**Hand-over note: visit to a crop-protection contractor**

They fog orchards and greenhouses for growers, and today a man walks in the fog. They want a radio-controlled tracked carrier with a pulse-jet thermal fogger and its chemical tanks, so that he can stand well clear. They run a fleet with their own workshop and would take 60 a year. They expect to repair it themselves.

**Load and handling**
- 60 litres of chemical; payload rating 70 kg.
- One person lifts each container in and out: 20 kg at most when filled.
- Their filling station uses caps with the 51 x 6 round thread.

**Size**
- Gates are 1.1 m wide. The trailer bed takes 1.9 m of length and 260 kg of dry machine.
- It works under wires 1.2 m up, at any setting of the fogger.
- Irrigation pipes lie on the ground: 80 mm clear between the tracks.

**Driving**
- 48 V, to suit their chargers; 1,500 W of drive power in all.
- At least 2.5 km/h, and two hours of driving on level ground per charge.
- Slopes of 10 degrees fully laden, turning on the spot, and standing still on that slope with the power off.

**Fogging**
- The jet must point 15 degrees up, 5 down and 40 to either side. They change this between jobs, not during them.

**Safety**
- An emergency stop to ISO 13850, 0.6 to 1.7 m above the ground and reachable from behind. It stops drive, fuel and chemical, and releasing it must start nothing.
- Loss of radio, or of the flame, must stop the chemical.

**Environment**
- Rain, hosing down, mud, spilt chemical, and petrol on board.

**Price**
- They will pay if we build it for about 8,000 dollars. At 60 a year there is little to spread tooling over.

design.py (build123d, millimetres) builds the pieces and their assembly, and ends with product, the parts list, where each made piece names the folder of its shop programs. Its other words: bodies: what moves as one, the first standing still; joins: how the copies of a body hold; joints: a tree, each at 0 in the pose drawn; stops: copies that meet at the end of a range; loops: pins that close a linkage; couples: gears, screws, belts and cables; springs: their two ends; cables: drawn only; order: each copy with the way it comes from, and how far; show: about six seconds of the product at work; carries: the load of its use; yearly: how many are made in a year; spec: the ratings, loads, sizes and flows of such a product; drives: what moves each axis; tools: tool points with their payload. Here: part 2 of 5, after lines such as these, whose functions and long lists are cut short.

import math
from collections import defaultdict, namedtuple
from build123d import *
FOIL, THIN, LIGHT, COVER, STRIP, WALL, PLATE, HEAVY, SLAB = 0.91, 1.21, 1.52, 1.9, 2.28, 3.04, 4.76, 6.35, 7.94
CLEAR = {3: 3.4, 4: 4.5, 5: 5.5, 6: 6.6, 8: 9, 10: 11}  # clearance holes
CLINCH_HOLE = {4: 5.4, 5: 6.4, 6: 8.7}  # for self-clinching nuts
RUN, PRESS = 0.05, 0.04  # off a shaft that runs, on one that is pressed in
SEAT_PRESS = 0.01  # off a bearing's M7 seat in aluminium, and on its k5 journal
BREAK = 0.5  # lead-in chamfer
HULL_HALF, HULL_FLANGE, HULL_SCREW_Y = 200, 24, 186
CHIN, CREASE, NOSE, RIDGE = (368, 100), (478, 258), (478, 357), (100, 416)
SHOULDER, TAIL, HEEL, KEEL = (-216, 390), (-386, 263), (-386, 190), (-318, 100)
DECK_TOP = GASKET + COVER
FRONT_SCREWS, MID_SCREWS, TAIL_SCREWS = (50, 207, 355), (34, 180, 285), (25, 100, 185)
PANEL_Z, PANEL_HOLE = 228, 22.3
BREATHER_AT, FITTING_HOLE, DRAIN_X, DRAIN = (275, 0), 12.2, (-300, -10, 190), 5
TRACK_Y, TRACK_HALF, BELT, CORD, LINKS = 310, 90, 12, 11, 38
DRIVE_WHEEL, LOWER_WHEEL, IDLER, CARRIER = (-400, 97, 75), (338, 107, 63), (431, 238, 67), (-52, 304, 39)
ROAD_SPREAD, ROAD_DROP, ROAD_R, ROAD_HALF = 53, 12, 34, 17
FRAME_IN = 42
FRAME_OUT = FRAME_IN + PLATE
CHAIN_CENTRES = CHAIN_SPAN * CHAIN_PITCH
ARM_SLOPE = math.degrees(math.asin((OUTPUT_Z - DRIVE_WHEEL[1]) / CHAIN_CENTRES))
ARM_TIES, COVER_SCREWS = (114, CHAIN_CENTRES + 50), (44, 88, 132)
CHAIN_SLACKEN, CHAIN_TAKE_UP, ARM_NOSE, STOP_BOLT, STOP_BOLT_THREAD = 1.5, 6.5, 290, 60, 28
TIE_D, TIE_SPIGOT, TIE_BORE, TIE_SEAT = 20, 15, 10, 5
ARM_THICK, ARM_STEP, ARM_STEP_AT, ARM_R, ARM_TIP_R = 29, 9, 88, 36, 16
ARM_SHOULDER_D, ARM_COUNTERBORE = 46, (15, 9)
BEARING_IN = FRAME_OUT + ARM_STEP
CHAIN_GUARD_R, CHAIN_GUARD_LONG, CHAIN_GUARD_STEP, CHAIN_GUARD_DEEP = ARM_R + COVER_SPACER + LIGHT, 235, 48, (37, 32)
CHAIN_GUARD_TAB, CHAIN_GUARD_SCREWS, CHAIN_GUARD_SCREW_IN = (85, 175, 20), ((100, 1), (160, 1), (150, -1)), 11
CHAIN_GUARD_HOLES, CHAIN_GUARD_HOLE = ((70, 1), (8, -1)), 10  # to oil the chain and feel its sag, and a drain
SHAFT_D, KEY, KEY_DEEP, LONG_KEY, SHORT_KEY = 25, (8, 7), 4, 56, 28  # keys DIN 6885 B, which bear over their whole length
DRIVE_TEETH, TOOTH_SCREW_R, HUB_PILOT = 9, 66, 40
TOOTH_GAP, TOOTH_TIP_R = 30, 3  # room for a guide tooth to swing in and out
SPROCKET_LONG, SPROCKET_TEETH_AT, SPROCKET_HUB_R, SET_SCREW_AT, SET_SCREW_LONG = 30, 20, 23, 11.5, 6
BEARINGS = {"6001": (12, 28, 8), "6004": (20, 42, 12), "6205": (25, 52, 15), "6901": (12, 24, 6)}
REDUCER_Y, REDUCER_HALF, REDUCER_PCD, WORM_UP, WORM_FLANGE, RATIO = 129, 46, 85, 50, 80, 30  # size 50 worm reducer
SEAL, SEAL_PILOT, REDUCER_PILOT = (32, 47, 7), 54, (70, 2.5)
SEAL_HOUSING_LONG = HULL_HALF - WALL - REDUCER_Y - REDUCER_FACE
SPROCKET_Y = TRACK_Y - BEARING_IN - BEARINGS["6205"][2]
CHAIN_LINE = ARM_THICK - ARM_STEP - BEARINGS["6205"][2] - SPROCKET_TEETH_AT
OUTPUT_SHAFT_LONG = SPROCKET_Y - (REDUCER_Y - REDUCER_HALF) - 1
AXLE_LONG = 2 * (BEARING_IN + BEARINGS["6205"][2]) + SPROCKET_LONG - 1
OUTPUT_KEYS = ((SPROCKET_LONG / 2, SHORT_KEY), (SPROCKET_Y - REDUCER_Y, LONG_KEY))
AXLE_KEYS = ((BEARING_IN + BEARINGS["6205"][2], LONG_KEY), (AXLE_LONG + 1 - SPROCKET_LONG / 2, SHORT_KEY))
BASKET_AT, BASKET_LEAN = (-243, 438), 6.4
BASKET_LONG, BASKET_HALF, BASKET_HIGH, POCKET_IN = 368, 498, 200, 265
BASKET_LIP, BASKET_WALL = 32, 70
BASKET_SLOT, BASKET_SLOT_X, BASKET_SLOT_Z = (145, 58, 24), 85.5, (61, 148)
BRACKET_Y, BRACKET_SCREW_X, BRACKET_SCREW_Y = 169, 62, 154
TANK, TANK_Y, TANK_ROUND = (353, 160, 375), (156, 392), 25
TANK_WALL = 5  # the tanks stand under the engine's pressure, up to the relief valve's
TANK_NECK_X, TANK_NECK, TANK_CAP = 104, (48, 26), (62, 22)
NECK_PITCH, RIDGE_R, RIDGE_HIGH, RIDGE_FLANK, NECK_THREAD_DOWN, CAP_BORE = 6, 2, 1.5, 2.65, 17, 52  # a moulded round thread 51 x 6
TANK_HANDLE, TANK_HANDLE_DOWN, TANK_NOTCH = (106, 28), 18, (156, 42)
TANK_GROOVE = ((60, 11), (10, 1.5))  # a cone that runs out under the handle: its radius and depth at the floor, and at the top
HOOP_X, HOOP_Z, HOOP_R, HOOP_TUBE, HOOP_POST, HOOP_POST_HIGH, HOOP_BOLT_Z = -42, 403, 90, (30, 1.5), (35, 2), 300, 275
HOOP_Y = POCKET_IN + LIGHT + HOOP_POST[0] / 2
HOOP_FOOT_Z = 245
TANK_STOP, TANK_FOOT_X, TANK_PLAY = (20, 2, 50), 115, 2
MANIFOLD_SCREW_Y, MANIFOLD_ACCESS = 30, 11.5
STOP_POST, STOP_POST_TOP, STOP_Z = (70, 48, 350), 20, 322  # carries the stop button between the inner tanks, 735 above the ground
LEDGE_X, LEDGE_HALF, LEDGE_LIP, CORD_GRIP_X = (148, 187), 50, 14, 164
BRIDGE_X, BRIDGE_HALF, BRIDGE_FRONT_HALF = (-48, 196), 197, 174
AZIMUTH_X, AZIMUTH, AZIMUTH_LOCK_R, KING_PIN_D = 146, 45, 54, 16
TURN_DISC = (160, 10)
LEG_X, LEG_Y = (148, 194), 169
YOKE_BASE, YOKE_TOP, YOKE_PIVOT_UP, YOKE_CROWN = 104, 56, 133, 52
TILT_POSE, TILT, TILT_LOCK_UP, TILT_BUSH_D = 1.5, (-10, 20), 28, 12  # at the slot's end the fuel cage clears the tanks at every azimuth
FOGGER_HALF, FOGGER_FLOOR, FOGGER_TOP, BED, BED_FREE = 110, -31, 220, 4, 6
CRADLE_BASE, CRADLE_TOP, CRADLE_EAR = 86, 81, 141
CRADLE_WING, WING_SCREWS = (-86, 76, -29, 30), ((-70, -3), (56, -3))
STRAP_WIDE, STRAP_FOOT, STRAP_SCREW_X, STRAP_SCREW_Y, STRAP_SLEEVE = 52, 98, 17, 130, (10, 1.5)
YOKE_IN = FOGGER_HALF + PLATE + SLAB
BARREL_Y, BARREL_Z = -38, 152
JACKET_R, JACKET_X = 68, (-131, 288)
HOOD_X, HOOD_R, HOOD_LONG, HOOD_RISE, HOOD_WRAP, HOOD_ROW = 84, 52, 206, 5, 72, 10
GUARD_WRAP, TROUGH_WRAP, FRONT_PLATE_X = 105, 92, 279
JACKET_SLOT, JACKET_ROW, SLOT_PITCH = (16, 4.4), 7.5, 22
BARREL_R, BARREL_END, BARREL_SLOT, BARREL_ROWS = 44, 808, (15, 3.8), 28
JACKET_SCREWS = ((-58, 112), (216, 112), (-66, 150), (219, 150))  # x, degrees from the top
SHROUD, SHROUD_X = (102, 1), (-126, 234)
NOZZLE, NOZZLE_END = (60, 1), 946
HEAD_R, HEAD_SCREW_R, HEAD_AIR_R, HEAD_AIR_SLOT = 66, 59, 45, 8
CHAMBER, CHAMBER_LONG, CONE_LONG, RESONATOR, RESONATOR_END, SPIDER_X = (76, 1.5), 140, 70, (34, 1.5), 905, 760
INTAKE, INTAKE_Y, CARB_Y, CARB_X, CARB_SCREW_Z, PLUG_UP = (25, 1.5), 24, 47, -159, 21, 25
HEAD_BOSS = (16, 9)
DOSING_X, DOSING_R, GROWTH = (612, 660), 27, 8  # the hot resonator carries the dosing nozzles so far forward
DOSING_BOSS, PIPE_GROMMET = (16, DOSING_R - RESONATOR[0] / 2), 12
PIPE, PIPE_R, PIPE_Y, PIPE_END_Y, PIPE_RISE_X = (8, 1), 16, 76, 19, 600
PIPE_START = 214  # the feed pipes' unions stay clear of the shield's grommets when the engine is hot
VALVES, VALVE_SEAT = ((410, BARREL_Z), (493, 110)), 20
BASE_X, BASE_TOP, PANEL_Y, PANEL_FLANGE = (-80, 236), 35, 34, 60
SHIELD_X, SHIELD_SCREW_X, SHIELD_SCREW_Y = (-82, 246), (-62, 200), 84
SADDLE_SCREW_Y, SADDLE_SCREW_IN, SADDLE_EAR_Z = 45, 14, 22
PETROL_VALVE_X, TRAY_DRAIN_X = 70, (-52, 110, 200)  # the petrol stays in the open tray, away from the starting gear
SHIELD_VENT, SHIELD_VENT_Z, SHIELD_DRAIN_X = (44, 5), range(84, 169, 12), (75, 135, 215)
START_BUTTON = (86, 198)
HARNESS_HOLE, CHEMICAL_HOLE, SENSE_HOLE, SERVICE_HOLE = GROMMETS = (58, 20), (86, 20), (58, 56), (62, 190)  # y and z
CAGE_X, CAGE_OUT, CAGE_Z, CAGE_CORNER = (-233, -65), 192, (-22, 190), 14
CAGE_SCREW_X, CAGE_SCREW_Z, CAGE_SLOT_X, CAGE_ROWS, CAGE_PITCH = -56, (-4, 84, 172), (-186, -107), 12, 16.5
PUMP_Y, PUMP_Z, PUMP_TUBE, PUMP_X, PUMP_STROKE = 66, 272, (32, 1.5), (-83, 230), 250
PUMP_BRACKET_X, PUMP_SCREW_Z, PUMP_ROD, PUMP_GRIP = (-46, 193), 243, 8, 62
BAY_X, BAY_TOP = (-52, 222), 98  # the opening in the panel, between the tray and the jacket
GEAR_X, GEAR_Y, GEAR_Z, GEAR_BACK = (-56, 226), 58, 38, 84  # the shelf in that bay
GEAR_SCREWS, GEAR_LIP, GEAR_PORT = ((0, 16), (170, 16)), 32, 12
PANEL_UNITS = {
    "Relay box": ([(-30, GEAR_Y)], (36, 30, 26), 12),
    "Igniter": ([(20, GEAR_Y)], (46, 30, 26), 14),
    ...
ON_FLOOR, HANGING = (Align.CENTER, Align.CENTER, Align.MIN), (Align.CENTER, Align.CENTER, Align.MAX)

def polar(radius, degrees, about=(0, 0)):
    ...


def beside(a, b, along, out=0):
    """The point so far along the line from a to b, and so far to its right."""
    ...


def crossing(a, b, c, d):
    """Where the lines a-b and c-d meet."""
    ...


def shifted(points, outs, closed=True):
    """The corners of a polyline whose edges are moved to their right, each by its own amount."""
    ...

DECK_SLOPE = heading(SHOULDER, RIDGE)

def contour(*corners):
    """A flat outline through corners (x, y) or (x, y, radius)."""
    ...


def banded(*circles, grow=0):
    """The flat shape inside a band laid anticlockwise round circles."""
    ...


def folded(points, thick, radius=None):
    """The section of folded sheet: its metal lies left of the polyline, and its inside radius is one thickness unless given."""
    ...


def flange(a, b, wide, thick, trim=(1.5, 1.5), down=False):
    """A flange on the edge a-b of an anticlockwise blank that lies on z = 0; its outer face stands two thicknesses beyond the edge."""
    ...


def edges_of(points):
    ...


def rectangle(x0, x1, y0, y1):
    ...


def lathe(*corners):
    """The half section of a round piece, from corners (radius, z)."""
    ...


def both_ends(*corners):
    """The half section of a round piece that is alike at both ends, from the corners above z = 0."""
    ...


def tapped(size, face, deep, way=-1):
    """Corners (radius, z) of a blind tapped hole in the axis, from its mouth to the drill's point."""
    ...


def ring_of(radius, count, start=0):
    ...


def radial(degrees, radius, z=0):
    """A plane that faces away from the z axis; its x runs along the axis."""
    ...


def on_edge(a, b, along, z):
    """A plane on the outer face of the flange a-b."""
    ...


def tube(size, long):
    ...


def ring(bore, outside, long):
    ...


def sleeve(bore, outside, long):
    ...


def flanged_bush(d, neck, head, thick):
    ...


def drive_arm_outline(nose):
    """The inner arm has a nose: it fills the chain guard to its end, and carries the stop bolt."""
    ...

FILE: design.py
def drive_arm(nose):
    """About the drive wheel's axis. z = 0 is the outer face."""
    seat, wide = BEARINGS["6205"][1] - SEAT_PRESS, BEARINGS["6205"][2]
    with BuildPart() as arm:
        extrude(drive_arm_outline(nose), ARM_THICK)
        with Locations((ARM_STEP_AT, 0, ARM_THICK - ARM_STEP)):
            Box(200, 100, ARM_STEP, align=(Align.MAX, Align.CENTER, Align.MIN), mode=Mode.SUBTRACT)
        with Locations((0, 0, ARM_THICK)):
            CounterBoreHole(ARM_SHOULDER_D / 2, seat / 2, ARM_STEP + wide)
        with Locations(*[(along, 0, ARM_THICK) for along in ARM_TIES]):
            Hole(TIE_SPIGOT / 2, TIE_SEAT)
    return arm.part


def chain_guard_screws(radius):
    """On the inner arm's edges, facing away from it."""
    return [Plane((along, side * radius, CHAIN_GUARD_SCREW_IN), z_dir=(0, side, 0)) for along, side in CHAIN_GUARD_SCREWS]


SPROCKET_WINDOW = CHAIN_CENTRES + (CHAIN_TAKE_UP - CHAIN_SLACKEN) / 2
STOP_BOLT_SEAT = Plane((ARM_NOSE, 0, ARM_THICK / 2), z_dir=(1, 0, 0))


def make_inner_arm():
    with BuildPart() as arm:
        add(drive_arm(nose=True))
        with Locations((SPROCKET_WINDOW, 0)):
            Hole(ARM_SHOULDER_D / 2)  # clears the end of the output shaft
        with Locations(*[(along, 0) for along in ARM_TIES]):
            Hole(4)  # M8
        with Locations(*chain_guard_screws(ARM_R)):
            Hole(4, 15)  # M8
            Hole(3.4, 19)
        with Locations(STOP_BOLT_SEAT):
            Hole(5, STOP_BOLT_THREAD)  # M10
            Hole(4.25, STOP_BOLT_THREAD + 5)
    return arm.part


def make_outer_arm():
    with BuildPart() as arm:
        add(drive_arm(nose=False))
        with Locations(*[Plane((along, 0, 0), z_dir=(0, 0, -1)) for along in ARM_TIES]):
            CounterBoreHole(CLEAR[8] / 2, ARM_COUNTERBORE[0] / 2, ARM_COUNTERBORE[1])
        with Locations(*[(along, 0) for along in COVER_SCREWS]):
            Hole(4, 13)  # M8
            Hole(3.4, 17)
    return arm.part


def chain_guard_edge():
    """The edge of one leg as (along, z), from the hull's side round to the arm's."""
    (rear, front), (start, end, tab) = CHAIN_GUARD_DEEP, CHAIN_GUARD_TAB
    return [(CHAIN_GUARD_STEP, -rear), (CHAIN_GUARD_STEP, -front), (CHAIN_GUARD_LONG, -front), (CHAIN_GUARD_LONG, -1), (end, -1), (end, tab), (start, tab), (start, -1)]


def make_chain_guard():
    """Wraps the chain between the hull and the inner arm"""
    radius, rear = CHAIN_GUARD_R, CHAIN_GUARD_DEEP[0]
    with BuildPart() as guard:
        with BuildSketch():
            for r, mode in ((radius, Mode.ADD), (radius - LIGHT, Mode.SUBTRACT)):
                Circle(r, mode=mode)
                Rectangle(CHAIN_GUARD_LONG, 2 * r, align=(Align.MIN, Align.CENTER), mode=mode)
        extrude(amount=rear, both=True)
        with BuildSketch(Plane.XZ):
            add(contour((-radius - 1, -rear), *chain_guard_edge(), (-radius - 1, -1)))
        extrude(amount=radius + 1, both=True, mode=Mode.INTERSECT)
        with Locations(*chain_guard_screws(radius)):
            Hole(CLEAR[8] / 2, LIGHT)
        with Locations(*[Plane((along, side * radius, CHAIN_LINE), z_dir=(0, side, 0)) for along, side in CHAIN_GUARD_HOLES]):
            Hole(CHAIN_GUARD_HOLE / 2, LIGHT)
    return guard.part


def make_chain_guard_plate():
    """Closes the guard where it stands behind the hull's heel."""
    heel = [(x - DRIVE_WHEEL[0], z - DRIVE_WHEEL[1]) for x, z in (HEEL, KEEL)]
    with BuildPart() as plate:
        with BuildSketch():
            add(banded((0, 0, CHAIN_GUARD_R), (*polar(CHAIN_CENTRES, ARM_SLOPE), CHAIN_GUARD_R)))
            add(contour(*[beside(*heel, along, out) for along, out in ((-100, 5), (-100, 200), (250, 200), (250, 5))]), mode=Mode.INTERSECT)
        extrude(amount=LIGHT)
    return plate.part


def make_chain_guard_end():
    """Welded to the hull's side, where it closes the guard's front end"""
    with BuildPart() as end:
        Box(TRACK_Y - FRAME_OUT - ARM_THICK - HULL_HALF - 1, 2 * CHAIN_GUARD_R, LIGHT, align=(Align.MIN, Align.CENTER, Align.MIN))
    return end.part


DISC_SCREWS = ring_of(TOOTH_SCREW_R, DRIVE_TEETH)


def make_drive_disc():
    with BuildPart() as disc:
        with BuildSketch():
            Circle(DRIVE_WHEEL[2])
            Circle(HUB_PILOT / 2 + 0.15, mode=Mode.SUBTRACT)
            with Locations(*DISC_SCREWS):
                Circle(CLEAR[5] / 2, mode=Mode.SUBTRACT)
        extrude(amount=SLAB)
    return disc.part


HUB_KEYWAY = SHAFT_D / 2 + 3.3


def keyed_bore():
    with BuildSketch() as bore:
        Circle(SHAFT_D / 2)
        Rectangle(HUB_KEYWAY, KEY[0], align=(Align.MIN, Align.CENTER))
    return bore.sketch


def make_drive_hub():
    """Its rim runs between the two rows of the track's teeth, as the road wheels do; nine teeth on each side of it push them at their roots"""
    pilot, tips = FRAME_IN + SLAB - 0.5, DRIVE_WHEEL[2]
    with BuildPart() as hub:
        with BuildSketch() as wheel:
            Circle(tips)
            with PolarLocations(TOOTH_SCREW_R + TOOTH_GAP / 2, DRIVE_TEETH, 180 / DRIVE_TEETH):
                SlotCenterToCenter(TOOTH_GAP, TOOTH_GAP, mode=Mode.SUBTRACT)
            fillet([corner for corner in wheel.vertices() if Vector(corner).length > tips - 0.1 and abs(corner.Y) > 0.1], TOOTH_TIP_R)
        extrude(amount=FRAME_IN, both=True)
        Cylinder(tips, 2 * ROAD_HALF)
        revolve(both_ends((HUB_PILOT / 2, pilot - BREAK), (HUB_PILOT / 2 - BREAK, pilot), (16.75, pilot), (16.75, BEARING_IN), (0, BEARING_IN)), Axis.Z)
        revolve(both_ends((0, BEARING_IN), (SHAFT_D / 2 + BREAK, BEARING_IN), (SHAFT_D / 2, BEARING_IN - BREAK)), Axis.Z, mode=Mode.SUBTRACT)
        extrude(keyed_bore(), BEARING_IN, both=True, mode=Mode.SUBTRACT)
        with Locations(*[Plane((*at, end * FRAME_IN), z_dir=(0, 0, end)) for at in DISC_SCREWS for end in (-1, 1)]):
            Hole(2.5, 11)  # M5
            Hole(2.1, 14)
    return hub.part


def keyed_shaft(head, long, keys):
    """head: the corners of its end at z = 0. The keyways face +x, and their round ends lie beyond the keys."""
    r = SHAFT_D / 2
    with BuildPart() as shaft:
        revolve(lathe(*head, (r, long - 1), (r - 1, long), *tapped(8, long, 20)), Axis.Z)
        for middle, key in keys:
            with BuildSketch(radial(0, r - KEY_DEEP, middle)):
                SlotCenterToCenter(key, KEY[0])
            extrude(amount=KEY_DEEP, mode=Mode.SUBTRACT)
    return shaft.part


def make_drive_axle():
    return keyed_shaft([(0, -3), (15, -3), (15.5, -2.5), (15.5, 0), (SHAFT_D / 2, 0)], AXLE_LONG, AXLE_KEYS)


def make_output_shaft():
    """Runs in the reducer's two bearings alone."""
    return keyed_shaft([*tapped(8, 0, 20, 1)[::-1], (SHAFT_D / 2 - 1, 0), (SHAFT_D / 2, 1)], OUTPUT_SHAFT_LONG, OUTPUT_KEYS)


def make_seal_sleeve():
    """Bedded in sealant on the shaft."""
    return sleeve(SHAFT_D + 0.05, SEAL[0], SPROCKET_Y - SPROCKET_LONG - REDUCER_Y - REDUCER_HALF)


def make_seal_housing():
    """On the reducer's pilot (z = 0), and piloted in the hull wall"""
    face, end, recess, deep = SEAL_HOUSING_LONG, SEAL_HOUSING_LONG + WALL, (REDUCER_PILOT[0] + RUN) / 2, REDUCER_PILOT[1] + BREAK
    with BuildPart() as housing:
        revolve(lathe((21, deep), (recess, deep), (recess, BREAK), (recess + BREAK, 0), (50, 0), (51, 1), (51, face - 1), (50, face),
                      (SEAL_PILOT / 2, face), (SEAL_PILOT / 2, end - BREAK), (SEAL_PILOT / 2 - BREAK, end),
                      (SEAL[1] / 2 + BREAK, end), (SEAL[1] / 2, end - BREAK), (SEAL[1] / 2, end - SEAL[2]), (21, end - SEAL[2])), Axis.Z)
        with Locations(*ring_of(REDUCER_PCD / 2, 4, 45)):
            Hole(CLEAR[8] / 2)
    return housing.part


# ---- Basket and tanks

def basket_frame():
    return Pos(BASKET_AT[0], 0, BASKET_AT[1]) * Rot(0, -BASKET_LEAN, 0)


def make_basket_floor():
    half, inner, end = BASKET_LONG / 2 - LIGHT, POCKET_IN - 2, BASKET_HALF - 2 * LIGHT - 0.2
    with BuildPart() as floor:
        with BuildSketch(Plane.XZ):
            add(folded([(-half, BASKET_WALL), (-half, 0), (half, 0), (half, BASKET_WALL)], LIGHT))
        extrude(amount=end, both=True)
        with BuildSketch(Plane.YZ):
            with Locations(*[(side * (inner + 150), BASKET_LIP) for side in (-1, 1)]):
                Rectangle(300, BASKET_WALL, align=(Align.CENTER, Align.MIN))
            for row, z in enumerate((26, 41, 56)):
                with Locations((0, z)):
                    with GridLocations(62, 1, 8 - row % 2, 1):
                        SlotOverall(46, 6)
        extrude(amount=BASKET_LONG, both=True, mode=Mode.SUBTRACT)
        with BuildSketch():
            with Locations(*[(x * BRACKET_SCREW_X, y * BRACKET_SCREW_Y) for x in (-1, 1) for y in (-1, 1)]):
                Circle(CLEAR[6] / 2)
            with Locations((-70, 0), (128, 0)):
                RectangleRounded(84, 90, 15)  # drains
            with Locations(*[(0, side * TANK_Y[1]) for side in (-1, 1)]):
                RectangleRounded(TANK_NOTCH[0] - 16, TANK[1], 15)  # between the feet of a tank
        extrude(amount=LIGHT, mode=Mode.SUBTRACT)
    return floor.part


def make_basket_side():
    """The outer wall and both ends of a pocket; y = 0 is its outer face."""
    half, deep = BASKET_LONG / 2, BASKET_HALF - POCKET_IN
    with BuildPart() as side:
        with BuildSketch():
            add(folded([(-half, deep), (-half, 0), (half, 0), (half, deep)], LIGHT))
        extrude(amount=BASKET_HIGH)
        with BuildSketch(Plane.XZ):
            with Locations(*[(end * BASKET_SLOT_X, z) for end in (-1, 1) for z in BASKET_SLOT_Z]):
                RectangleRounded(*BASKET_SLOT)
        extrude(amount=-LIGHT, mode=Mode.SUBTRACT)
        with BuildSketch(Plane.YZ):
            add(contour(*[(*corner, 8) for corner in rectangle(20, deep - 14, BASKET_LIP, BASKET_HIGH - BASKET_LIP)]))
        extrude(amount=BASKET_LONG, both=True, mode=Mode.SUBTRACT)
    return side.part


def make_basket_divider():
    low, high = BASKET_LONG / 2 - 2 * LIGHT, BASKET_LONG / 2 - LIGHT
    with BuildPart() as divider:
        with BuildSketch():
            corners = [(low - 2, LIGHT), (low, LIGHT + 2), (low, BASKET_LIP), (high, BASKET_LIP), (high, BASKET_HIGH)]
            add(contour(*corners, *[(-x, z) for x, z in corners[::-1]]))
            with Locations(*[(end * 112, BASKET_HIGH / 2) for end in (-1, 1)]):
                RectangleRounded(96, BASKET_HIGH - 2 * BASKET_LIP, 15, mode=Mode.SUBTRACT)
        extrude(amount=LIGHT)
    return divider.part


def make_tank_stop():
    """Keeps a tank from sliding sideways"""
    leg, wall, long = TANK_STOP
    with BuildPart() as stop:
        extrude(contour((0, 0), (leg, 0), (leg, wall), (wall, wall), (wall, leg), (0, leg)), long / 2, both=True)
    return stop.part


def make_stop_post():
    """A channel, welded to the basket's floor and rear wall."""
    wide, deep, high = STOP_POST
    with BuildPart() as post:
        with BuildSketch():
            add(folded([(deep, wide / 2), (0, wide / 2), (0, -wide / 2), (deep, -wide / 2)], LIGHT))
        extrude(amount=high)
        with BuildSketch(Plane.XZ):
            add(contour((0, 3 * LIGHT), (6, 3 * LIGHT), (6, LIGHT), (deep, LIGHT), (STOP_POST_TOP, high), (0, high)))
        extrude(amount=wide, both=True, mode=Mode.INTERSECT)
        with Locations(Plane.YZ.shift_origin((0, 0, STOP_Z))):
            Hole(PANEL_HOLE / 2)
    return post.part


def make_basket_ledge():
    """Welded on the middle of the front wall; the stop button's cable is gripped in it."""
    top = BASKET_WALL + COVER
    with BuildPart() as ledge:
        with BuildSketch(Plane.XZ):
            add(folded([(LEDGE_X[1], top - LEDGE_LIP), (LEDGE_X[1], top), (LEDGE_X[0], top)], COVER))
        extrude(amount=LEDGE_HALF, both=True)
        with Locations((CORD_GRIP_X, 0)):
            Hole(FITTING_HOLE / 2)
    return ledge.part


def square_tube(size):
    with BuildSketch() as section:
        RectangleRounded(size[0], size[0], 2 * size[1])
        RectangleRounded(size[0] - 2 * size[1], size[0] - 2 * size[1], size[1], mode=Mode.SUBTRACT)
    return section.sketch


def make_hoop_post():
    with BuildPart() as post:
        extrude(square_tube(HOOP_POST), HOOP_POST_HIGH - LIGHT)
        with Locations(Plane.YZ.shift_origin((0, 0, HOOP_BOLT_Z - LIGHT))):
            Hole(CLEAR[6] / 2)
    return post.part


def make_hoop():
    """Pinned into its posts; keeps the inner tanks from jumping out, and carries the hoses."""
    with BuildPart() as hoop:
        with BuildLine(Plane.YZ) as path:
            FilletPolyline((-HOOP_Y, HOOP_FOOT_Z), (-HOOP_Y, HOOP_Z), (HOOP_Y, HOOP_Z), (HOOP_Y, HOOP_FOOT_Z), radius=HOOP_R)
        sweep(Pos(0, -HOOP_Y, HOOP_FOOT_Z) * square_tube(HOOP_TUBE), path.line)
        with BuildSketch(Plane.YZ):
            with Locations(*[(side * y, z) for y, z in ((HOOP_Y, HOOP_BOLT_Z), (MANIFOLD_SCREW_Y, HOOP_Z)) for side in (-1, 1)]):
                Circle(CLEAR[6] / 2)
        extrude(amount=HOOP_TUBE[0], both=True, mode=Mode.SUBTRACT)
        with BuildSketch(Plane.YZ):
            with Locations(*[(side * MANIFOLD_SCREW_Y, HOOP_Z) for side in (-1, 1)]):
                Circle(MANIFOLD_ACCESS / 2)  # the screws' heads pass the front wall
        extrude(amount=HOOP_TUBE[0], mode=Mode.SUBTRACT)
    return hoop.part


def under_basket(along):
    return polar(along, BASKET_LEAN, BASKET_AT)


def make_basket_bracket_right():
    """Stands on the mid deck and the tail cover. Its feet turn outward (+z) and its top flange inward."""
    deck = shifted([RIDGE, SHOULDER, TAIL], [DECK_TOP] * 2, closed=False)
    front, back = beside(RIDGE, SHOULDER, MID_SCREWS[1] - 18, DECK_TOP), beside(SHOULDER, TAIL, TAIL_SCREWS[1] + 30, DECK_TOP)
    outline = [back, deck[1], front, under_basket(BASKET_LONG / 2 - 6), under_basket(-BASKET_LONG / 2 + 4), (-418, 378)]
    blank = shifted(outline, [-2 * WALL, -2 * WALL, 0, -2 * WALL, 0, 0])
    edges = edges_of(blank)
    with BuildPart() as bracket:
        with BuildSketch():
            add(contour(*blank))
            add(contour((-322, 346, 6), (-248, 402, 6), (-408, 394, 6)), mode=Mode.SUBTRACT)
        extrude(amount=WALL)
        add(flange(*edges[0], 28, WALL, (4, 75)))
        add(flange(*edges[1], 28, WALL, (16, 3)))
        add(flange(*edges[3], 30, WALL, (3, 3), down=True))
        feet = [(RIDGE, SHOULDER, along) for along in MID_SCREWS[1:]] + [(SHOULDER, TAIL, TAIL_SCREWS[1])]
        with Locations(*[on_edge(a, b, along, HULL_SCREW_Y - BRACKET_Y) for a, b, along in feet]):
            Cylinder(CLEAR[6] / 2, 2 * (DECK_TOP + WALL) + 1, mode=Mode.SUBTRACT)
        with Locations(*[on_edge(BASKET_AT, under_basket(1), end * BRACKET_SCREW_X, BRACKET_SCREW_Y - BRACKET_Y) for end in (-1, 1)]):
            Cylinder(CLINCH_HOLE[6] / 2, 2 * WALL + 1, mode=Mode.SUBTRACT)
    return bracket.part


def make_basket_bracket_left():
    with BuildPart() as bracket:
        add(make_basket_bracket_right())
        mirror(about=Plane.XY, mode=Mode.REPLACE)
    return bracket.part


def round_thread(radius, start, turns):
    """The ridge of a moulded right-hand thread, whose middle winds up from z = start."""
    with BuildPart() as ridge:
        with BuildLine() as path:
            Helix(NECK_PITCH, NECK_PITCH * turns, radius, center=(0, 0, start))
        with BuildSketch(Plane.XZ):
            with Locations((radius, start)):
                Circle(RIDGE_R)
        sweep(path=path.line, is_frenet=True)
    return ridge.part


def tank_body(inset=0, neck=0):
    """The tank's outside, or with an inset the room in it; its necks stand so much higher than the finished ones."""
    long, wide, high = TANK
    with BuildPart() as tank:
        with Locations((0, 0, inset)):
            Box(long - 2 * inset, wide - 2 * inset, high - 2 * inset, align=ON_FLOOR)
        fillet(tank.edges(), TANK_ROUND - inset)
        with BuildSketch(Plane.XZ):
            with Locations((0, high - TANK_HANDLE_DOWN - TANK_HANDLE[1] / 2)):
                RectangleRounded(TANK_HANDLE[0] + 2 * inset, TANK_HANDLE[1] + 2 * inset, 11 + inset)
            RectangleRounded(TANK_NOTCH[0] + 2 * inset, 2 * (TANK_NOTCH[1] + inset), 10 + inset)
        extrude(amount=wide, both=True, mode=Mode.SUBTRACT)
        fillet([edge for edge in tank.edges(Select.LAST) if edge.bounding_box().size.Y < wide / 4 or edge.center().Z < inset + 1], 1.5 if inset else 6)
        for side in (-1, 1):
            for z, (radius, deep) in zip((0, high - TANK_HANDLE_DOWN - TANK_HANDLE[1] / 2), TANK_GROOVE):
                with BuildSketch(Plane.XY.offset(z)):
                    with Locations((0, side * (wide / 2 + radius - deep))):
                        Circle(radius + inset)
            loft(ruled=True, mode=Mode.SUBTRACT)  # stiffening grooves
        with Locations(*[(end * TANK_NECK_X, 0, high - 10) for end in (-1, 1)]):
            Cylinder(TANK_NECK[0] / 2 - inset, TANK_NECK[1] + 10 + neck, align=ON_FLOOR)
        fillet([edge for edge in tank.edges(Select.LAST).filter_by(GeomType.CIRCLE) if edge.center().Z < high + 1], 2 + inset)
        if not inset:
            ridge = round_thread(TANK_NECK[0] / 2 + RIDGE_HIGH - RIDGE_R, -NECK_THREAD_DOWN, 2)
            with Locations(*[(end * TANK_NECK_X, 0, high + TANK_NECK[1]) for end in (-1, 1)]):
                add(ridge)
    return tank.part


def make_tank():
    with BuildPart() as tank:
        add(tank_body())
        add(tank_body(TANK_WALL, 1), mode=Mode.SUBTRACT)
    return tank.part


# ---- Pedestal

def deck_frame():
    """On top of the mid deck, at the ridge."""
    x, z = beside(RIDGE, SHOULDER, 0, DECK_TOP)
    return Pos(x, 0, z) * Rot(0, -DECK_SLOPE, 0)


def make_bridge():
    rear, front = BRIDGE_X
    with BuildPart() as bridge:
        with BuildSketch():
            corners = [(rear, -BRIDGE_HALF, 4), (70, -BRIDGE_HALF, 30), (LEG_X[0] - 10, -BRIDGE_FRONT_HALF - 4, 30), (front, -BRIDGE_FRONT_HALF - 4, 4)]
            add(contour(*corners, *[(x, -y, r) for x, y, r in corners[::-1]]))
            with Locations(*[(-MID_SCREWS[0], side * HULL_SCREW_Y) for side in (-1, 1)]):
                Circle(CLEAR[6] / 2, mode=Mode.SUBTRACT)
            with Locations((AZIMUTH_X, 0)):
                with Locations((0, 0), (0, -AZIMUTH_LOCK_R), (0, AZIMUTH_LOCK_R)):
                    Circle(CLEAR[8] / 2, mode=Mode.SUBTRACT)
                SlotArc(Edge.make_circle(135, start_angle=135, end_angle=225), 32, mode=Mode.SUBTRACT)
        extrude(amount=HEAVY)
    return bridge.part

def make_bridge_leg_right():
    """Welded under the bridge; its foot turns outward (+z) on the front deck."""
    ridge = beside(RIDGE, SHOULDER, 0, DECK_TOP)
    deck = [beside(NOSE, RIDGE, along, DECK_TOP) for along in (0, 1)]
    tops = [polar(along, DECK_SLOPE, ridge) for along in LEG_X]
    feet = [crossing(top, polar(1, DECK_SLOPE - 90, top), *deck) for top in tops]
    blank = shifted([*feet, *tops[::-1]], [-2 * WALL, 0, 0, 0])
    with BuildPart() as leg:
        extrude(contour(*blank), WALL)
        add(flange(*blank[:2], 28, WALL))
        with Locations(on_edge(NOSE, RIDGE, FRONT_SCREWS[1], HULL_SCREW_Y - LEG_Y)):
            Cylinder(CLEAR[6] / 2, 2 * (DECK_TOP + WALL) + 1, mode=Mode.SUBTRACT)
    return leg.part


def make_bridge_leg_left():
    with BuildPart() as leg:
        add(make_bridge_leg_right())
        mirror(about=Plane.XY, mode=Mode.REPLACE)
    return leg.part


def make_turn_disc():
    """The yoke's thrust bearing and friction face."""
    with BuildPart() as disc:
        with BuildSketch():
            Circle(TURN_DISC[0] / 2)
            Circle(KING_PIN_D / 2 + 0.15, mode=Mode.SUBTRACT)
            with Locations((0, -AZIMUTH_LOCK_R), (0, AZIMUTH_LOCK_R)):
                Circle(CLEAR[8] / 2, mode=Mode.SUBTRACT)
        extrude(amount=TURN_DISC[1])
    return disc.part


KING_PIN_NECK, KING_PIN_HEAD = TURN_DISC[1] + PLATE + 0.3, 2
TILT_BUSH_NECK, TILT_BUSH_HEAD = PLATE + 0.3, 1.5
TILT_OFFSET = TILT_POSE - DECK_SLOPE


def make_king_pin():
    return flanged_bush(KING_PIN_D, KING_PIN_NECK, 28, KING_PIN_HEAD)


def make_tilt_bush():
    return flanged_bush(TILT_BUSH_D, TILT_BUSH_NECK, 18, TILT_BUSH_HEAD)


def make_yoke():
    out, top = YOKE_IN + PLATE, YOKE_PIVOT_UP + YOKE_CROWN
    with BuildPart() as yoke:
        with BuildSketch(Plane.YZ):
            add(folded([(-out, top), (-out, 0), (out, 0), (out, top)], PLATE))
        extrude(amount=YOKE_BASE / 2, both=True)
        with BuildSketch(Plane.XZ):
            corners = [(YOKE_BASE / 2, -1), (YOKE_BASE / 2, 12), (YOKE_BASE / 2 - 5, 16), (YOKE_TOP / 2, top, 22)]
            add(contour(*corners, *[(-x, *rest) for x, *rest in corners[::-1]]))
            with Locations((0, YOKE_PIVOT_UP)):
                Circle(TILT_BUSH_D / 2 + 0.15, mode=Mode.SUBTRACT)
                SlotArc(Edge.make_circle(TILT_LOCK_UP, start_angle=90 - DECK_SLOPE + TILT[0], end_angle=90 - DECK_SLOPE + TILT[1]), 8.4, mode=Mode.SUBTRACT)
        extrude(amount=out, both=True, mode=Mode.INTERSECT)
        with BuildSketch():
            Circle(KING_PIN_D / 2 + 0.15)
            for middle in (90, 270):
                SlotArc(Edge.make_circle(AZIMUTH_LOCK_R, start_angle=middle - AZIMUTH, end_angle=middle + AZIMUTH), 8.4)
        extrude(amount=PLATE, mode=Mode.SUBTRACT)
    return yoke.part


def make_tilt_boss():
    """Welded to the cradle. The lock screw clamps the yoke's cheek onto it"""
    with BuildPart() as boss:
        with BuildSketch():
            add(banded((0, 0, 20), (0, TILT_LOCK_UP, 16)))
            with Locations((0, 0), (0, TILT_LOCK_UP)):
                Circle(4, mode=Mode.SUBTRACT)  # M8
        extrude(amount=SLAB)
    return boss.part


def make_cradle():
    """About the tilt axis. The wing on its right arm is screwed to the fogger's base."""
    out, bottom, ear = FOGGER_HALF + PLATE, FOGGER_FLOOR - BED - PLATE, CRADLE_TOP - PLATE
    x0, x1, z0, z1 = CRADLE_WING
    with BuildPart() as cradle:
        with BuildSketch(Plane.YZ):
            add(folded([(-CRADLE_EAR, ear), (-out, ear), (-out, bottom), (out, bottom), (out, ear), (CRADLE_EAR, ear)], PLATE))
        extrude(amount=CRADLE_BASE / 2, both=True)
        with BuildSketch(Plane.XZ):
            corners = [(CRADLE_BASE / 2, bottom - 1), (CRADLE_BASE / 2, z0), (STRAP_WIDE / 2, ear - 10), (STRAP_WIDE / 2, CRADLE_TOP + 1)]
            add(contour(*corners, *[(-x, z) for x, z in corners[::-1]]))
        extrude(amount=CRADLE_EAR, both=True, mode=Mode.INTERSECT)
        with BuildSketch(Plane.XZ.offset(FOGGER_HALF)):
            add(contour(*[(*corner, 3) for corner in rectangle(x0, x1, z0, z1)]))
            with Locations(*WING_SCREWS):
                Circle(CLEAR[5] / 2, mode=Mode.SUBTRACT)
        extrude(amount=PLATE)
        with BuildSketch(Plane.XZ):
            with Locations((0, 0), (0, TILT_LOCK_UP)):
                Circle(CLEAR[8] / 2)
        extrude(amount=out, both=True, mode=Mode.SUBTRACT)
        with Locations(*[(*at, CRADLE_TOP) for at in strap_screws()]):
            Hole(CLEAR[6] / 2, PLATE)
    return cradle.part


def strap_screws():
    return [(x * STRAP_SCREW_X, y * STRAP_SCREW_Y) for x in (-1, 1) for y in (-1, 1)]


def make_cradle_bed():
    """A foam pad, before the fogger squeezes it"""
    with BuildPart() as bed:
        Box(CRADLE_BASE - 6, 2 * FOGGER_HALF - 16, BED_FREE, align=ON_FLOOR)
    return bed.part


def make_strap():
    half, foot = FOGGER_HALF, STRAP_FOOT
    with BuildPart() as strap:
        with BuildSketch(Plane.YZ):
            add(folded([(-CRADLE_EAR, foot), (-half, foot), (-half, FOGGER_TOP), (half, FOGGER_TOP), (half, foot), (CRADLE_EAR, foot)], STRIP))
        extrude(amount=STRAP_WIDE / 2, both=True)
        with Locations(*strap_screws()):
            Hole(CLEAR[6] / 2)
    return strap.part


def make_strap_sleeve():
    """Keeps the strap's foot from bending under its screw"""
    return tube(STRAP_SLEEVE, STRAP_FOOT - CRADLE_TOP)


# ---- Fogger jacket and guards. Round pieces lie along their z; angles count from the top (+x) toward the right side.

def rolled(outer, start, end, long):
    with BuildPart() as shell:
        with BuildSketch(Plane.XZ.rotated((0, 0, start))):
            with Locations((outer, 0)):
                Rectangle(FOIL, long, align=(Align.MAX, Align.MIN))
        revolve(axis=Axis.Z, revolution_arc=end - start)
    return shell.part


def staggered(rows, first, count):
    """Slots as (degrees, z): each second row lies half a pitch on."""
    return [(angle, first + SLOT_PITCH * (k + row % 2 / 2)) for row, angle in enumerate(rows) for k in range(count)]


def punch(size):
    with BuildPart() as slot:
        with BuildSketch():
            SlotOverall(*size)
        extrude(amount=2, both=True)
    return slot.part


TROUGH_R, JACKET_LONG = JACKET_R - FOIL, JACKET_X[1] - JACKET_X[0]
BARREL_X = FRONT_PLATE_X + THIN
BARREL_LONG, BARREL_SEAM = BARREL_END - BARREL_X, 0.2
NIPPLE_SLOT, NIPPLE_HOLE = (13 + GROWTH, 13), 12 + GROWTH  # in the barrel guard, and in the nozzle tube
TROUGH_HOLES = [(side * angle, x - JACKET_X[0]) for x, angle in JACKET_SCREWS for side in (-1, 1)]
NIPPLE_HOLES = [(-90, x + GROWTH / 2 - BARREL_X) for x in DOSING_X]
GUARD_SLOTS = staggered([JACKET_ROW * (row - 12.5) for row in range(26)], 16, 18)
BARREL_SLOTS = [(angle, z) for angle, z in staggered([360 * (row + 0.5) / BARREL_ROWS - 180 for row in range(BARREL_ROWS)], 36, 21)
                if not any(abs(angle - a) < 15 and abs(z - at) < 20 for a, at in NIPPLE_HOLES)]


def make_trough():
    with BuildPart() as trough:
        add(rolled(TROUGH_R, 180 - TROUGH_WRAP, 180 + TROUGH_WRAP, JACKET_LONG))
        with Locations(*[radial(angle, TROUGH_R, z) for angle, z in TROUGH_HOLES]):
            Cylinder(CLEAR[4] / 2, 4, mode=Mode.SUBTRACT)
    return trough.part


def make_jacket_guard():
    with BuildPart() as guard:
        add(rolled(JACKET_R, -GUARD_WRAP, GUARD_WRAP, JACKET_LONG))
        with Locations(*[radial(angle, JACKET_R, z) for angle, z in GUARD_SLOTS]):
            add(punch(JACKET_SLOT), mode=Mode.SUBTRACT)
    return guard.part


HOOD_IN, HOOD_SEAT = HOOD_R - FOIL, JACKET_R + 0.1
HOOD_ON_GUARD = Pos(JACKET_R - HOOD_IN, 0, 0) * Rot(0, HOOD_RISE, 0)


def hood_edge(degrees):
    """How far along the hood its inside leaves the guard, at this angle from its top."""
    (up, out), (level, rise) = polar(HOOD_IN, degrees), polar(1, HOOD_RISE)
    return (math.sqrt(HOOD_SEAT**2 - out**2) - HOOD_ON_GUARD.position.X - up * level) / rise


HOOD_SLOTS = [(angle, z) for angle, z in staggered([HOOD_ROW * row for row in range(-6, 7)], 24, 8) if z > hood_edge(abs(angle) + HOOD_ROW / 2) + JACKET_SLOT[0] / 2]


def make_hood():
    """A cowl that rises out of the guard's back, and leads the hot air forward, away from the pump's grip."""
    with BuildPart() as inside:
        add(rolled(HOOD_R, -HOOD_WRAP, HOOD_WRAP, HOOD_LONG))
        with Locations(HOOD_ON_GUARD.inverse() * Rot(0, 0, 180)):
            Cylinder(HOOD_SEAT, 3 * HOOD_LONG, mode=Mode.SUBTRACT)
    with BuildPart() as hood:
        thicken(next(face for face in inside.faces().filter_by(GeomType.CYLINDER) if abs(face.radius - HOOD_IN) < 0.01), -FOIL)
        with Locations(*[radial(angle, HOOD_R, z) for angle, z in HOOD_SLOTS]):
            add(punch(JACKET_SLOT), mode=Mode.SUBTRACT)
    return hood.part


def make_barrel_guard():
    with BuildPart() as guard:
        add(rolled(BARREL_R, BARREL_SEAM - 180, 180 - BARREL_SEAM, BARREL_LONG))
        with Locations(*[radial(angle, BARREL_R, z) for angle, z in NIPPLE_HOLES]):
            add(punch(NIPPLE_SLOT), mode=Mode.SUBTRACT)
        with Locations(*[radial(angle, BARREL_R, z) for angle, z in BARREL_SLOTS]):
            add(punch(BARREL_SLOT), mode=Mode.SUBTRACT)
    return guard.part


def make_guard_ring():
    """Closes the barrel guard; the nozzle tube slides in it as it warms."""
    return ring(NOZZLE[0] + 0.6, 2 * (BARREL_R - FOIL) - 0.2, PLATE)


def make_front_plate():
    """Its lower half stands in the trough, and its upper half in the guard."""
    with BuildPart() as plate:
        with BuildSketch():
            add(banded(*[(up, 0, TROUGH_R - FOIL - 0.1) for up in (0, FOIL)]))
            Circle(NOZZLE[0] / 2 + 0.3, mode=Mode.SUBTRACT)
            with Locations(*[polar(55, 24 * k) for k in range(-4, 5)]):
                Circle(7.5, mode=Mode.SUBTRACT)
        extrude(amount=THIN)
    return plate.part


def make_saddle():
    """Welded under the trough; its foot and its ear (+x) are screwed to the base. y counts from the tilt axis."""
    half, bottom = (PANEL_Y + FOGGER_HALF) / 2 - THIN - 2 * STRIP, FOGGER_FLOOR + THIN + 2 * STRIP
    blank = [(-half, bottom), (half, bottom), (half, BASE_TOP), (54, 106), (-54, 106), (-half, BASE_TOP)]
    with BuildPart() as saddle:
        with BuildSketch():
            add(contour(*blank))
            with Locations((0, BARREL_Z)):
                Circle(TROUGH_R, mode=Mode.SUBTRACT)
            with Locations((0, 28)):
                RectangleRounded(84, 64, 15, mode=Mode.SUBTRACT)
        extrude(amount=STRIP)
        add(flange(*blank[:2], 24, STRIP, (4, 4)))
        add(flange(*blank[1:3], 24, STRIP, (SADDLE_EAR_Z - 11 - bottom, BASE_TOP - SADDLE_EAR_Z - 11)))
        ear = Plane((half + 2 * STRIP, SADDLE_EAR_Z, SADDLE_SCREW_IN), z_dir=(1, 0, 0))
        with Locations(ear, *[Plane((side * SADDLE_SCREW_Y, bottom - 2 * STRIP, SADDLE_SCREW_IN), z_dir=(0, 1, 0)) for side in (-1, 1)]):
            Cylinder(CLINCH_HOLE[5] / 2, 2 * STRIP + 1, mode=Mode.SUBTRACT)
    return saddle.part


# ---- Cooling tubes and engine but for the nozzle

def make_shroud():
    return tube(SHROUD, SHROUD_X[1] - SHROUD_X[0])


def make_shroud_flange():
    with BuildPart() as plate:
        with BuildSketch():
            Circle(HEAD_R - 0.1)
            Circle(SHROUD[0] / 2 + 0.1, mode=Mode.SUBTRACT)
            with Locations(*ring_of(HEAD_SCREW_R, 4, 45)):
                Circle(2.5, mode=Mode.SUBTRACT)  # M5
        extrude(amount=HEAVY)
    return plate.part


def make_shroud_cap():
    return ring(NOZZLE[0] + 0.2, SHROUD[0] + 4, THIN)


def make_shroud_post():
    high = TROUGH_R - FOIL - 0.2 - SHROUD[0] / 2
    with BuildPart() as post:
        revolve(lathe((0, 0), (4, 0), (4, high - 0.3), (3.7, high), *tapped(4, high, 9)), Axis.Z)
    return post.part


def dosed_tube(size, start, end, hole, ahead=0):
    with BuildPart() as pipe:
        add(tube(size, end - start))
        with Locations(*[radial(-90, size[0] / 2, x + ahead - start) for x in DOSING_X]):
            Hole(hole / 2, size[0] / 4)
    return pipe.part


def make_nozzle_tube():
    return dosed_tube(NOZZLE, SHROUD_X[1], NOZZLE_END, NIPPLE_HOLE, GROWTH / 2)


CONE_X = SHROUD_X[0] + CHAMBER_LONG
RESONATOR_X = CONE_X + CONE_LONG


def make_resonator():
    return dosed_tube(RESONATOR, RESONATOR_X, RESONATOR_END, CLEAR[8])


def make_chamber():
    return tube(CHAMBER, CHAMBER_LONG)


# The cone's inside as (radius, z), from its small face
CONE_INSIDE = [(RESONATOR[0] / 2 - RESONATOR[1], THIN), (RESONATOR[0] / 2 + 3, THIN), (CHAMBER[0] / 2 - THIN, CONE_LONG - 10), (CHAMBER[0] / 2 - THIN, CONE_LONG)]
CONE_ROUND = 3


def make_chamber_cone():
    with BuildPart() as cone:
        revolve(Plane.XZ * folded(CONE_INSIDE[::-1], THIN, CONE_ROUND), Axis.Z)
    return cone.part


def make_chamber_head():
    with BuildPart() as head:
        with BuildSketch():
            Circle(HEAD_R)
            with Locations((0, -INTAKE_Y), (0, INTAKE_Y)):
                Circle(10, mode=Mode.SUBTRACT)
            with Locations((-PLUG_UP, 0), (PLUG_UP, 0)):
                Circle(CLEAR[10] / 2, mode=Mode.SUBTRACT)  # check valve and spark plug
            with Locations(*ring_of(HEAD_SCREW_R, 4, 45)):
                Circle(CLEAR[5] / 2, mode=Mode.SUBTRACT)
            for middle in (41, 139, 221, 319):
                SlotArc(Edge.make_circle(HEAD_AIR_R, start_angle=middle - 32, end_angle=middle + 32), HEAD_AIR_SLOT, mode=Mode.SUBTRACT)  # cooling air
        extrude(amount=PLATE)
    return head.part


def make_head_boss():
    """M10 x 1, for the spark plug or the check valve"""
    return sleeve(10, *HEAD_BOSS)


INTAKE_RUN = SHROUD_X[0] - PLATE - CARB_X - WALL
INTAKE_SKEW = math.degrees(math.atan2(CARB_Y - INTAKE_Y, INTAKE_RUN))
INTAKE_LONG = math.hypot(CARB_Y - INTAKE_Y, INTAKE_RUN)


def make_intake_tube():
    with BuildPart() as pipe:
        with Locations((0, 0, -20)):
            add(tube(INTAKE, INTAKE_LONG + 40))
        with Locations(Rot(0, -INTAKE_SKEW, 0)):
            Box(200, 200, INTAKE_RUN, align=ON_FLOOR, mode=Mode.INTERSECT)
    return pipe.part


def make_carburettor_flange():
    with BuildPart() as plate:
        with BuildSketch():
            add(contour((CARB_SCREW_Z + 8, -8, 7), (CARB_SCREW_Z + 8, 8, 7), (0, 24, 18), (-CARB_SCREW_Z - 8, 8, 7), (-CARB_SCREW_Z - 8, -8, 7), (0, -24, 18)))
            Circle(10, mode=Mode.SUBTRACT)
            with Locations((-CARB_SCREW_Z, 0), (CARB_SCREW_Z, 0)):
                Circle(CLEAR[5] / 2, mode=Mode.SUBTRACT)
        extrude(amount=WALL)
    return plate.part


def make_spider():
    """Four fingers centre the resonator in the nozzle tube, and let the cooling air by."""
    span = NOZZLE[0] - 2 * NOZZLE[1] - 0.6
    with BuildPart() as spider:
        with BuildSketch():
            Rectangle(NOZZLE[0], 4)
            Rectangle(4, NOZZLE[0])
            Circle(span / 2, mode=Mode.INTERSECT)
            Circle(RESONATOR[0] / 2 + 3.2)
            Circle(RESONATOR[0] / 2 + 0.1, mode=Mode.SUBTRACT)
        extrude(amount=WALL)
    return spider.part


def make_dosing_boss():
    return sleeve(8, *DOSING_BOSS)  # M8


def pipe_corners(line):
    """The line from its valve to its dosing nozzle."""
    (x, z), end = VALVES[line], DOSING_X[line]
    dog_leg = [(PIPE_RISE_X, PIPE_Y, z)] if z != BARREL_Z else []
    return [(x + VALVE_SEAT, PIPE_Y, z), *dog_leg, (end, PIPE_Y, BARREL_Z), (end, PIPE_END_Y, BARREL_Z)]


def dosing_pipe(line):
    with BuildPart() as pipe:
        with BuildLine() as path:
            FilletPolyline(*pipe_corners(line), radius=PIPE_R)
        with BuildSketch(Plane(pipe_corners(line)[0], z_dir=(1, 0, 0))):
            Circle(PIPE[0] / 2)
            Circle(PIPE[0] / 2 - PIPE[1], mode=Mode.SUBTRACT)
        sweep(path=path.line)
    return pipe.part


def make_upper_dosing_pipe():
    return dosing_pipe(0)


def make_lower_dosing_pipe():
    return dosing_pipe(1)


def make_upper_feed_pipe():
    return tube(PIPE, VALVES[0][0] - VALVE_SEAT - PIPE_START)


def make_lower_feed_pipe():
    return tube(PIPE, VALVES[1][0] - VALVE_SEAT - PIPE_START)


# ---- Fogger base, side shield and fuel cage

def saddle_screws():
    return [(x, BARREL_Y + side * SADDLE_SCREW_Y) for x in (BASE_X[0] + SADDLE_SCREW_IN, BASE_X[1] - SADDLE_SCREW_IN) for side in (-1, 1)]


REAR_EAR, FRONT_EAR = (BASE_X[0] + SADDLE_SCREW_IN, SADDLE_EAR_Z), (BASE_X[1] - SADDLE_SCREW_IN, SADDLE_EAR_Z)
PETROL_VALVE_SCREWS = [(PETROL_VALVE_X + end * PANEL_UNITS["Solenoid valve"][2], BARREL_Y) for end in (-1, 1)]
SHIELD_SCREWS = [(x, SHIELD_SCREW_Y) for x in SHIELD_SCREW_X]


def make_base_tray():
    with BuildPart() as tray:
        with BuildSketch(Plane.YZ.offset(BASE_X[0])):
            add(folded([(-FOGGER_HALF, BASE_TOP), (-FOGGER_HALF, FOGGER_FLOOR), (PANEL_Y, FOGGER_FLOOR), (PANEL_Y, BASE_TOP)], THIN))
        extrude(amount=BASE_X[1] - BASE_X[0])
        with Locations(*saddle_screws()):
            Hole(CLEAR[5] / 2)
        with Locations(*PETROL_VALVE_SCREWS):
            Hole(CLEAR[4] / 2)
        with Locations(*[(x, BARREL_Y) for x in TRAY_DRAIN_X]):
            Hole(DRAIN / 2)
        with Locations(*[Plane((x, y, z), z_dir=(0, y, 0)) for (x, z), y in ((REAR_EAR, PANEL_Y), (FRONT_EAR, -FOGGER_HALF))]):
            Hole(CLEAR[5] / 2, THIN)
        with BuildSketch(Plane.XZ.offset(FOGGER_HALF)):
            with Locations(*WING_SCREWS):
                Circle(CLINCH_HOLE[5] / 2)
        extrude(amount=-THIN, mode=Mode.SUBTRACT)
        with Locations(*[Plane((x, PANEL_Y, z), z_dir=(0, 1, 0)) for x, z in GEAR_SCREWS]):
            Hole(CLINCH_HOLE[4] / 2, THIN)
    return tray.part


def panel_screws():
    return [(x + end * reach, y) for middles, _, reach in PANEL_UNITS.values() for x, y in middles for end in (-1, 1)]


def make_panel():
    """The inner wall of the side box. Under the jacket it is open to the bay that holds the starting gear."""
    low, high = FOGGER_FLOOR + THIN, FOGGER_TOP - THIN
    with BuildPart() as panel:
        with BuildSketch(Plane.YZ.offset(SHIELD_X[0] + 2)):
            add(folded([(PANEL_Y + PANEL_FLANGE, high), (PANEL_Y, high), (PANEL_Y, low), (PANEL_Y + PANEL_FLANGE, low)], THIN))
        extrude(amount=SHIELD_X[1] - SHIELD_X[0] - 4)
        with BuildSketch(Plane.XZ.offset(-PANEL_Y)):
            add(contour(*[(*corner, 5) for corner in rectangle(*BAY_X, GEAR_Z, BAY_TOP)]))
            with Locations(*GEAR_SCREWS):
                Circle(CLEAR[4] / 2)
            with Locations(REAR_EAR):
                Circle(CLEAR[5] / 2)
        extrude(amount=-THIN, mode=Mode.SUBTRACT)
        with Locations(*[(x, SHIELD_SCREW_Y, high) for x in PUMP_BRACKET_X], *[(*at, low + THIN) for at in SHIELD_SCREWS]):
            Hole(CLINCH_HOLE[5] / 2, THIN)
    return panel.part


def make_gear_shelf():
    """The floor and back of the bay. The harness and the chemical come up through its two ports"""
    face = PANEL_Y + THIN
    with BuildPart() as shelf:
        with BuildSketch(Plane.YZ.offset(GEAR_X[0])):
            add(folded([(GEAR_BACK, BAY_TOP), (GEAR_BACK, GEAR_Z), (face, GEAR_Z), (face, GEAR_Z - GEAR_LIP)], LIGHT))
        extrude(amount=GEAR_X[1] - GEAR_X[0])
        with Locations(*panel_screws()):
            Hole(CLEAR[4] / 2)
        with Locations(*[PANEL_UNITS[name][0][0] for name in ("Relay box", "Solenoid valve")]):
            Hole(GEAR_PORT / 2)
        with Locations(*[Plane((x, face + LIGHT, z), z_dir=(0, 1, 0)) for x, z in GEAR_SCREWS]):
            Hole(CLEAR[4] / 2, LIGHT)
    return shelf.part


def make_side_shield():
    """The polished pan over the starting gear; z runs inward from its outer face."""
    outline = rectangle(*SHIELD_X, FOGGER_FLOOR, FOGGER_TOP)
    blank = shifted(outline, [-2 * THIN] * 4)
    (rear, front), inward = SHIELD_X, lambda y: FOGGER_HALF - y
    with BuildPart() as shield:
        with BuildSketch():
            add(contour(*blank))
            with Locations(*[(CAGE_SCREW_X, z) for z in CAGE_SCREW_Z]):
                Circle(CLINCH_HOLE[4] / 2, mode=Mode.SUBTRACT)
        extrude(amount=THIN)
        for a, b in edges_of(blank):
            add(flange(a, b, FOGGER_HALF - PANEL_Y, THIN, (0.5, 0.5)))
        holes = [((x, FOGGER_TOP, inward(SHIELD_SCREW_Y)), (0, 1, 0), CLEAR[5]) for x in PUMP_BRACKET_X]
        holes += [((x, FOGGER_FLOOR, inward(y)), (0, 1, 0), CLEAR[5]) for x, y in SHIELD_SCREWS]
        holes += [((front, z, inward(PIPE_Y)), (1, 0, 0), PIPE_GROMMET) for _, z in VALVES]
        holes += [((front, z, inward(y)), (1, 0, 0), d) for y, z, d in ((*START_BUTTON, 12.2), (54, 55, 5), (44, 20, 9), (70, 22, 5))]
        holes += [((rear, z, inward(y)), (1, 0, 0), 20) for y, z in GROMMETS]
        for at, way, d in holes:
            with Locations(Plane(at, z_dir=way)):
                Cylinder(d / 2, 2 * THIN + 1, mode=Mode.SUBTRACT)
        vents = [Plane((rear, z, (FOGGER_HALF - PANEL_Y) / 2), x_dir=(0, 0, 1), z_dir=(1, 0, 0)) for z in SHIELD_VENT_Z]
        with Locations(*vents, *[Plane((x, FOGGER_FLOOR, 11), x_dir=(1, 0, 0), z_dir=(0, 1, 0)) for x in SHIELD_DRAIN_X]):
            add(punch(SHIELD_VENT), mode=Mode.SUBTRACT)
    return shield.part


def make_cage_back():
    """The fuel cage's inner wall and floor; z runs inward to the side shield's face."""
    (rear, front), (low, high) = CAGE_X, CAGE_Z
    blank = rectangle(rear, CAGE_SCREW_X + 9, low + 2 * COVER, high)
    with BuildPart() as back:
        with BuildSketch():
            add(contour(*blank))
            with Locations(*[(CAGE_SCREW_X, z) for z in CAGE_SCREW_Z]):
                Circle(CLEAR[4] / 2, mode=Mode.SUBTRACT)
        extrude(amount=COVER)
        add(flange(*blank[:2], CAGE_OUT - FOGGER_HALF - THIN, COVER, (CAGE_CORNER + THIN, blank[1][0] - front + CAGE_CORNER + THIN), down=True))
    return back.part


def make_cage_front():
    (rear, front), (low, high) = CAGE_X, CAGE_Z
    inner, rows = FOGGER_HALF + COVER, [(low + high) / 2 + CAGE_PITCH * (row - (CAGE_ROWS - 1) / 2) for row in range(CAGE_ROWS)]
    with BuildPart() as cage:
        with BuildSketch(Plane.XY.offset(low)):
            add(folded([(front, inner), (front, CAGE_OUT), (rear, CAGE_OUT), (rear, inner)], THIN, CAGE_CORNER))
        extrude(amount=high - low)
        with BuildSketch(Plane.XZ.offset(-CAGE_OUT)):
            with Locations(*[(x, z) for x in CAGE_SLOT_X for z in rows]):
                SlotOverall(30, 8)
        extrude(amount=THIN, mode=Mode.SUBTRACT)
        with BuildSketch(Plane.YZ.offset(front)):
            with Locations(*[(inner + 32, z) for z in rows]):
                SlotOverall(36, 8)
        extrude(amount=-THIN, mode=Mode.SUBTRACT)
    return cage.part


# ---- Hand pump, which blows the starting air through the carburettors in place of the compressor

PUMP_CAP_D, PUMP_CAP_LAP, PUMP_CAP_END, PISTON_LONG, ROD_THREAD = 36, 8, 6, 30, 16
INLET, INLET_R = (4, 8), 8.2  # the check valve in the piston
PUMP_BORE = PUMP_TUBE[0] - 2 * PUMP_TUBE[1]
PISTON_X = PUMP_X[1] - PUMP_STROKE
ROD_X = (PISTON_X - ROD_THREAD, PUMP_X[1] + PUMP_CAP_END + ROD_THREAD)


def make_pump_barrel():
    return tube(PUMP_TUBE, PUMP_X[1] - PUMP_X[0])


def pump_cap(hole):
    """z = 0 lies on the barrel's end."""
    r, seat = PUMP_CAP_D / 2, PUMP_TUBE[0] / 2 + 0.04
    with BuildPart() as cap:
        revolve(lathe((hole / 2, 0), (seat, 0), (seat, BREAK - PUMP_CAP_LAP), (seat + BREAK, -PUMP_CAP_LAP), (r - BREAK, -PUMP_CAP_LAP), (r, BREAK - PUMP_CAP_LAP),
                      (r, PUMP_CAP_END - 1), (r - 1, PUMP_CAP_END), (hole / 2, PUMP_CAP_END)), Axis.Z)
    return cap.part


def make_pump_head():
    return pump_cap(10)  # M10 x 1


def make_pump_guide():
    return pump_cap(PUMP_ROD + 0.3)


def make_pump_rod():
    """M8 at both ends."""
    r, long = PUMP_ROD / 2, ROD_X[1] - ROD_X[0]
    with BuildPart() as rod:
        revolve(lathe((0, 0), (r - 0.9, 0), (r, 0.9), (r, long - 0.9), (r - 0.9, long), (0, long)), Axis.Z)
    return rod.part


PISTON_GROOVE = (-12, -8.5, 25)  # from, to and root diameter, for O-ring 24 x 2.5


def make_pump_piston():
    r, (low, high, root) = PUMP_BORE / 2 - 0.15, PISTON_GROOVE
    with BuildPart() as piston:
        revolve(lathe((0, -PISTON_LONG), (r - 1, -PISTON_LONG), (r, 1 - PISTON_LONG), (r, low), (root / 2, low), (root / 2, high), (r, high), (r, -1), (r - 1, 0),
                      *tapped(8, 0, ROD_THREAD + 3)), Axis.Z)
        with Locations((0, INLET_R)):
            Hole(INLET[0] / 2)
    return piston.part


def make_pump_grip():
    with BuildPart() as grip:
        revolve(lathe(*tapped(8, 0, ROD_THREAD + 3, 1)[::-1], (10.5, 0), (13, PUMP_GRIP - 8), (13, PUMP_GRIP - 3), (10, PUMP_GRIP), (0, PUMP_GRIP)), Axis.Z)
    return grip.part


def make_pump_lug():
    high = PUMP_Z - PUMP_TUBE[0] / 2 - PUMP_SCREW_Z
    with BuildPart() as lug:
        with BuildSketch():
            add(contour((-15, high), (-9, -9, 8), (9, -9, 8), (15, high)))
            Circle(CLINCH_HOLE[5] / 2, mode=Mode.SUBTRACT)
        extrude(amount=WALL)
    return lug.part


def make_pump_bracket():
    """y = 0 lies on the lug."""
    up = PUMP_SCREW_Z - FOGGER_TOP
    with BuildPart() as bracket:
        with BuildSketch(Plane.YZ):
            add(folded([(0, up + 11), (0, 0), (26, 0)], WALL))
        extrude(amount=18, both=True)
        with Locations((0, SHIELD_SCREW_Y - PUMP_Y - WALL / 2), Plane((0, 0, up), z_dir=(0, 1, 0))):
            Hole(CLEAR[5] / 2)
    return bracket.part


# ---- Bought: fasteners and bearings

def hexagon(flats):
    with BuildSketch() as shape:
        RegularPolygon(flats / 2, 6, major_radius=False)
    return shape.sketch


def make_button_screw(d, long):
    head, high, key = {4: (7.6, 2.2, 2.5), 5: (9.5, 2.75, 3), 6: (10.5, 3.3, 4), 8: (14, 4.4, 5)}[d]
    with BuildPart() as screw:
        revolve(lathe((0, -long), (d / 2, -long), (d / 2, 0), (head / 2, 0), (head / 2, 0.15 * high), (0.38 * head, 0.7 * high), (0.22 * head, high), (0, high)), Axis.Z)
        extrude(Pos(0, 0, high) * hexagon(key), -0.6 * high, mode=Mode.SUBTRACT)
    return screw.part


def make_flange_screw(d, long):
    with BuildPart() as screw:
        add(make_button_screw(d, long))
        Cylinder({5: 11.8, 6: 13.6, 8: 17.8}[d] / 2, 0.2 * d, align=ON_FLOOR)
    return screw.part


def make_set_screw():
    with BuildPart() as screw:
        Cylinder(3, SET_SCREW_LONG, align=HANGING)
        extrude(hexagon(3), -2, mode=Mode.SUBTRACT)
    return screw.part


def make_cap_screw(d, long):
    head, key = {3: (5.5, 2.5), 4: (7, 3), 5: (8.5, 4), 6: (10, 5), 8: (13, 6), 10: (16, 8)}[d]
    with BuildPart() as screw:
        revolve(lathe((0, -long), (d / 2, -long), (d / 2, 0), (head / 2, 0), (head / 2, d), (0, d)), Axis.Z)
        extrude(Pos(0, 0, d) * hexagon(key), -0.55 * d, mode=Mode.SUBTRACT)
    return screw.part


HEX_HEAD = {5: (8, 3.5), 10: (16, 6.4)}


def make_hex_bolt(d, long):
    flats, high = HEX_HEAD[d]
    with BuildPart() as bolt:
        extrude(hexagon(flats), high)
        Cylinder(d / 2, long, align=HANGING)
    return bolt.part
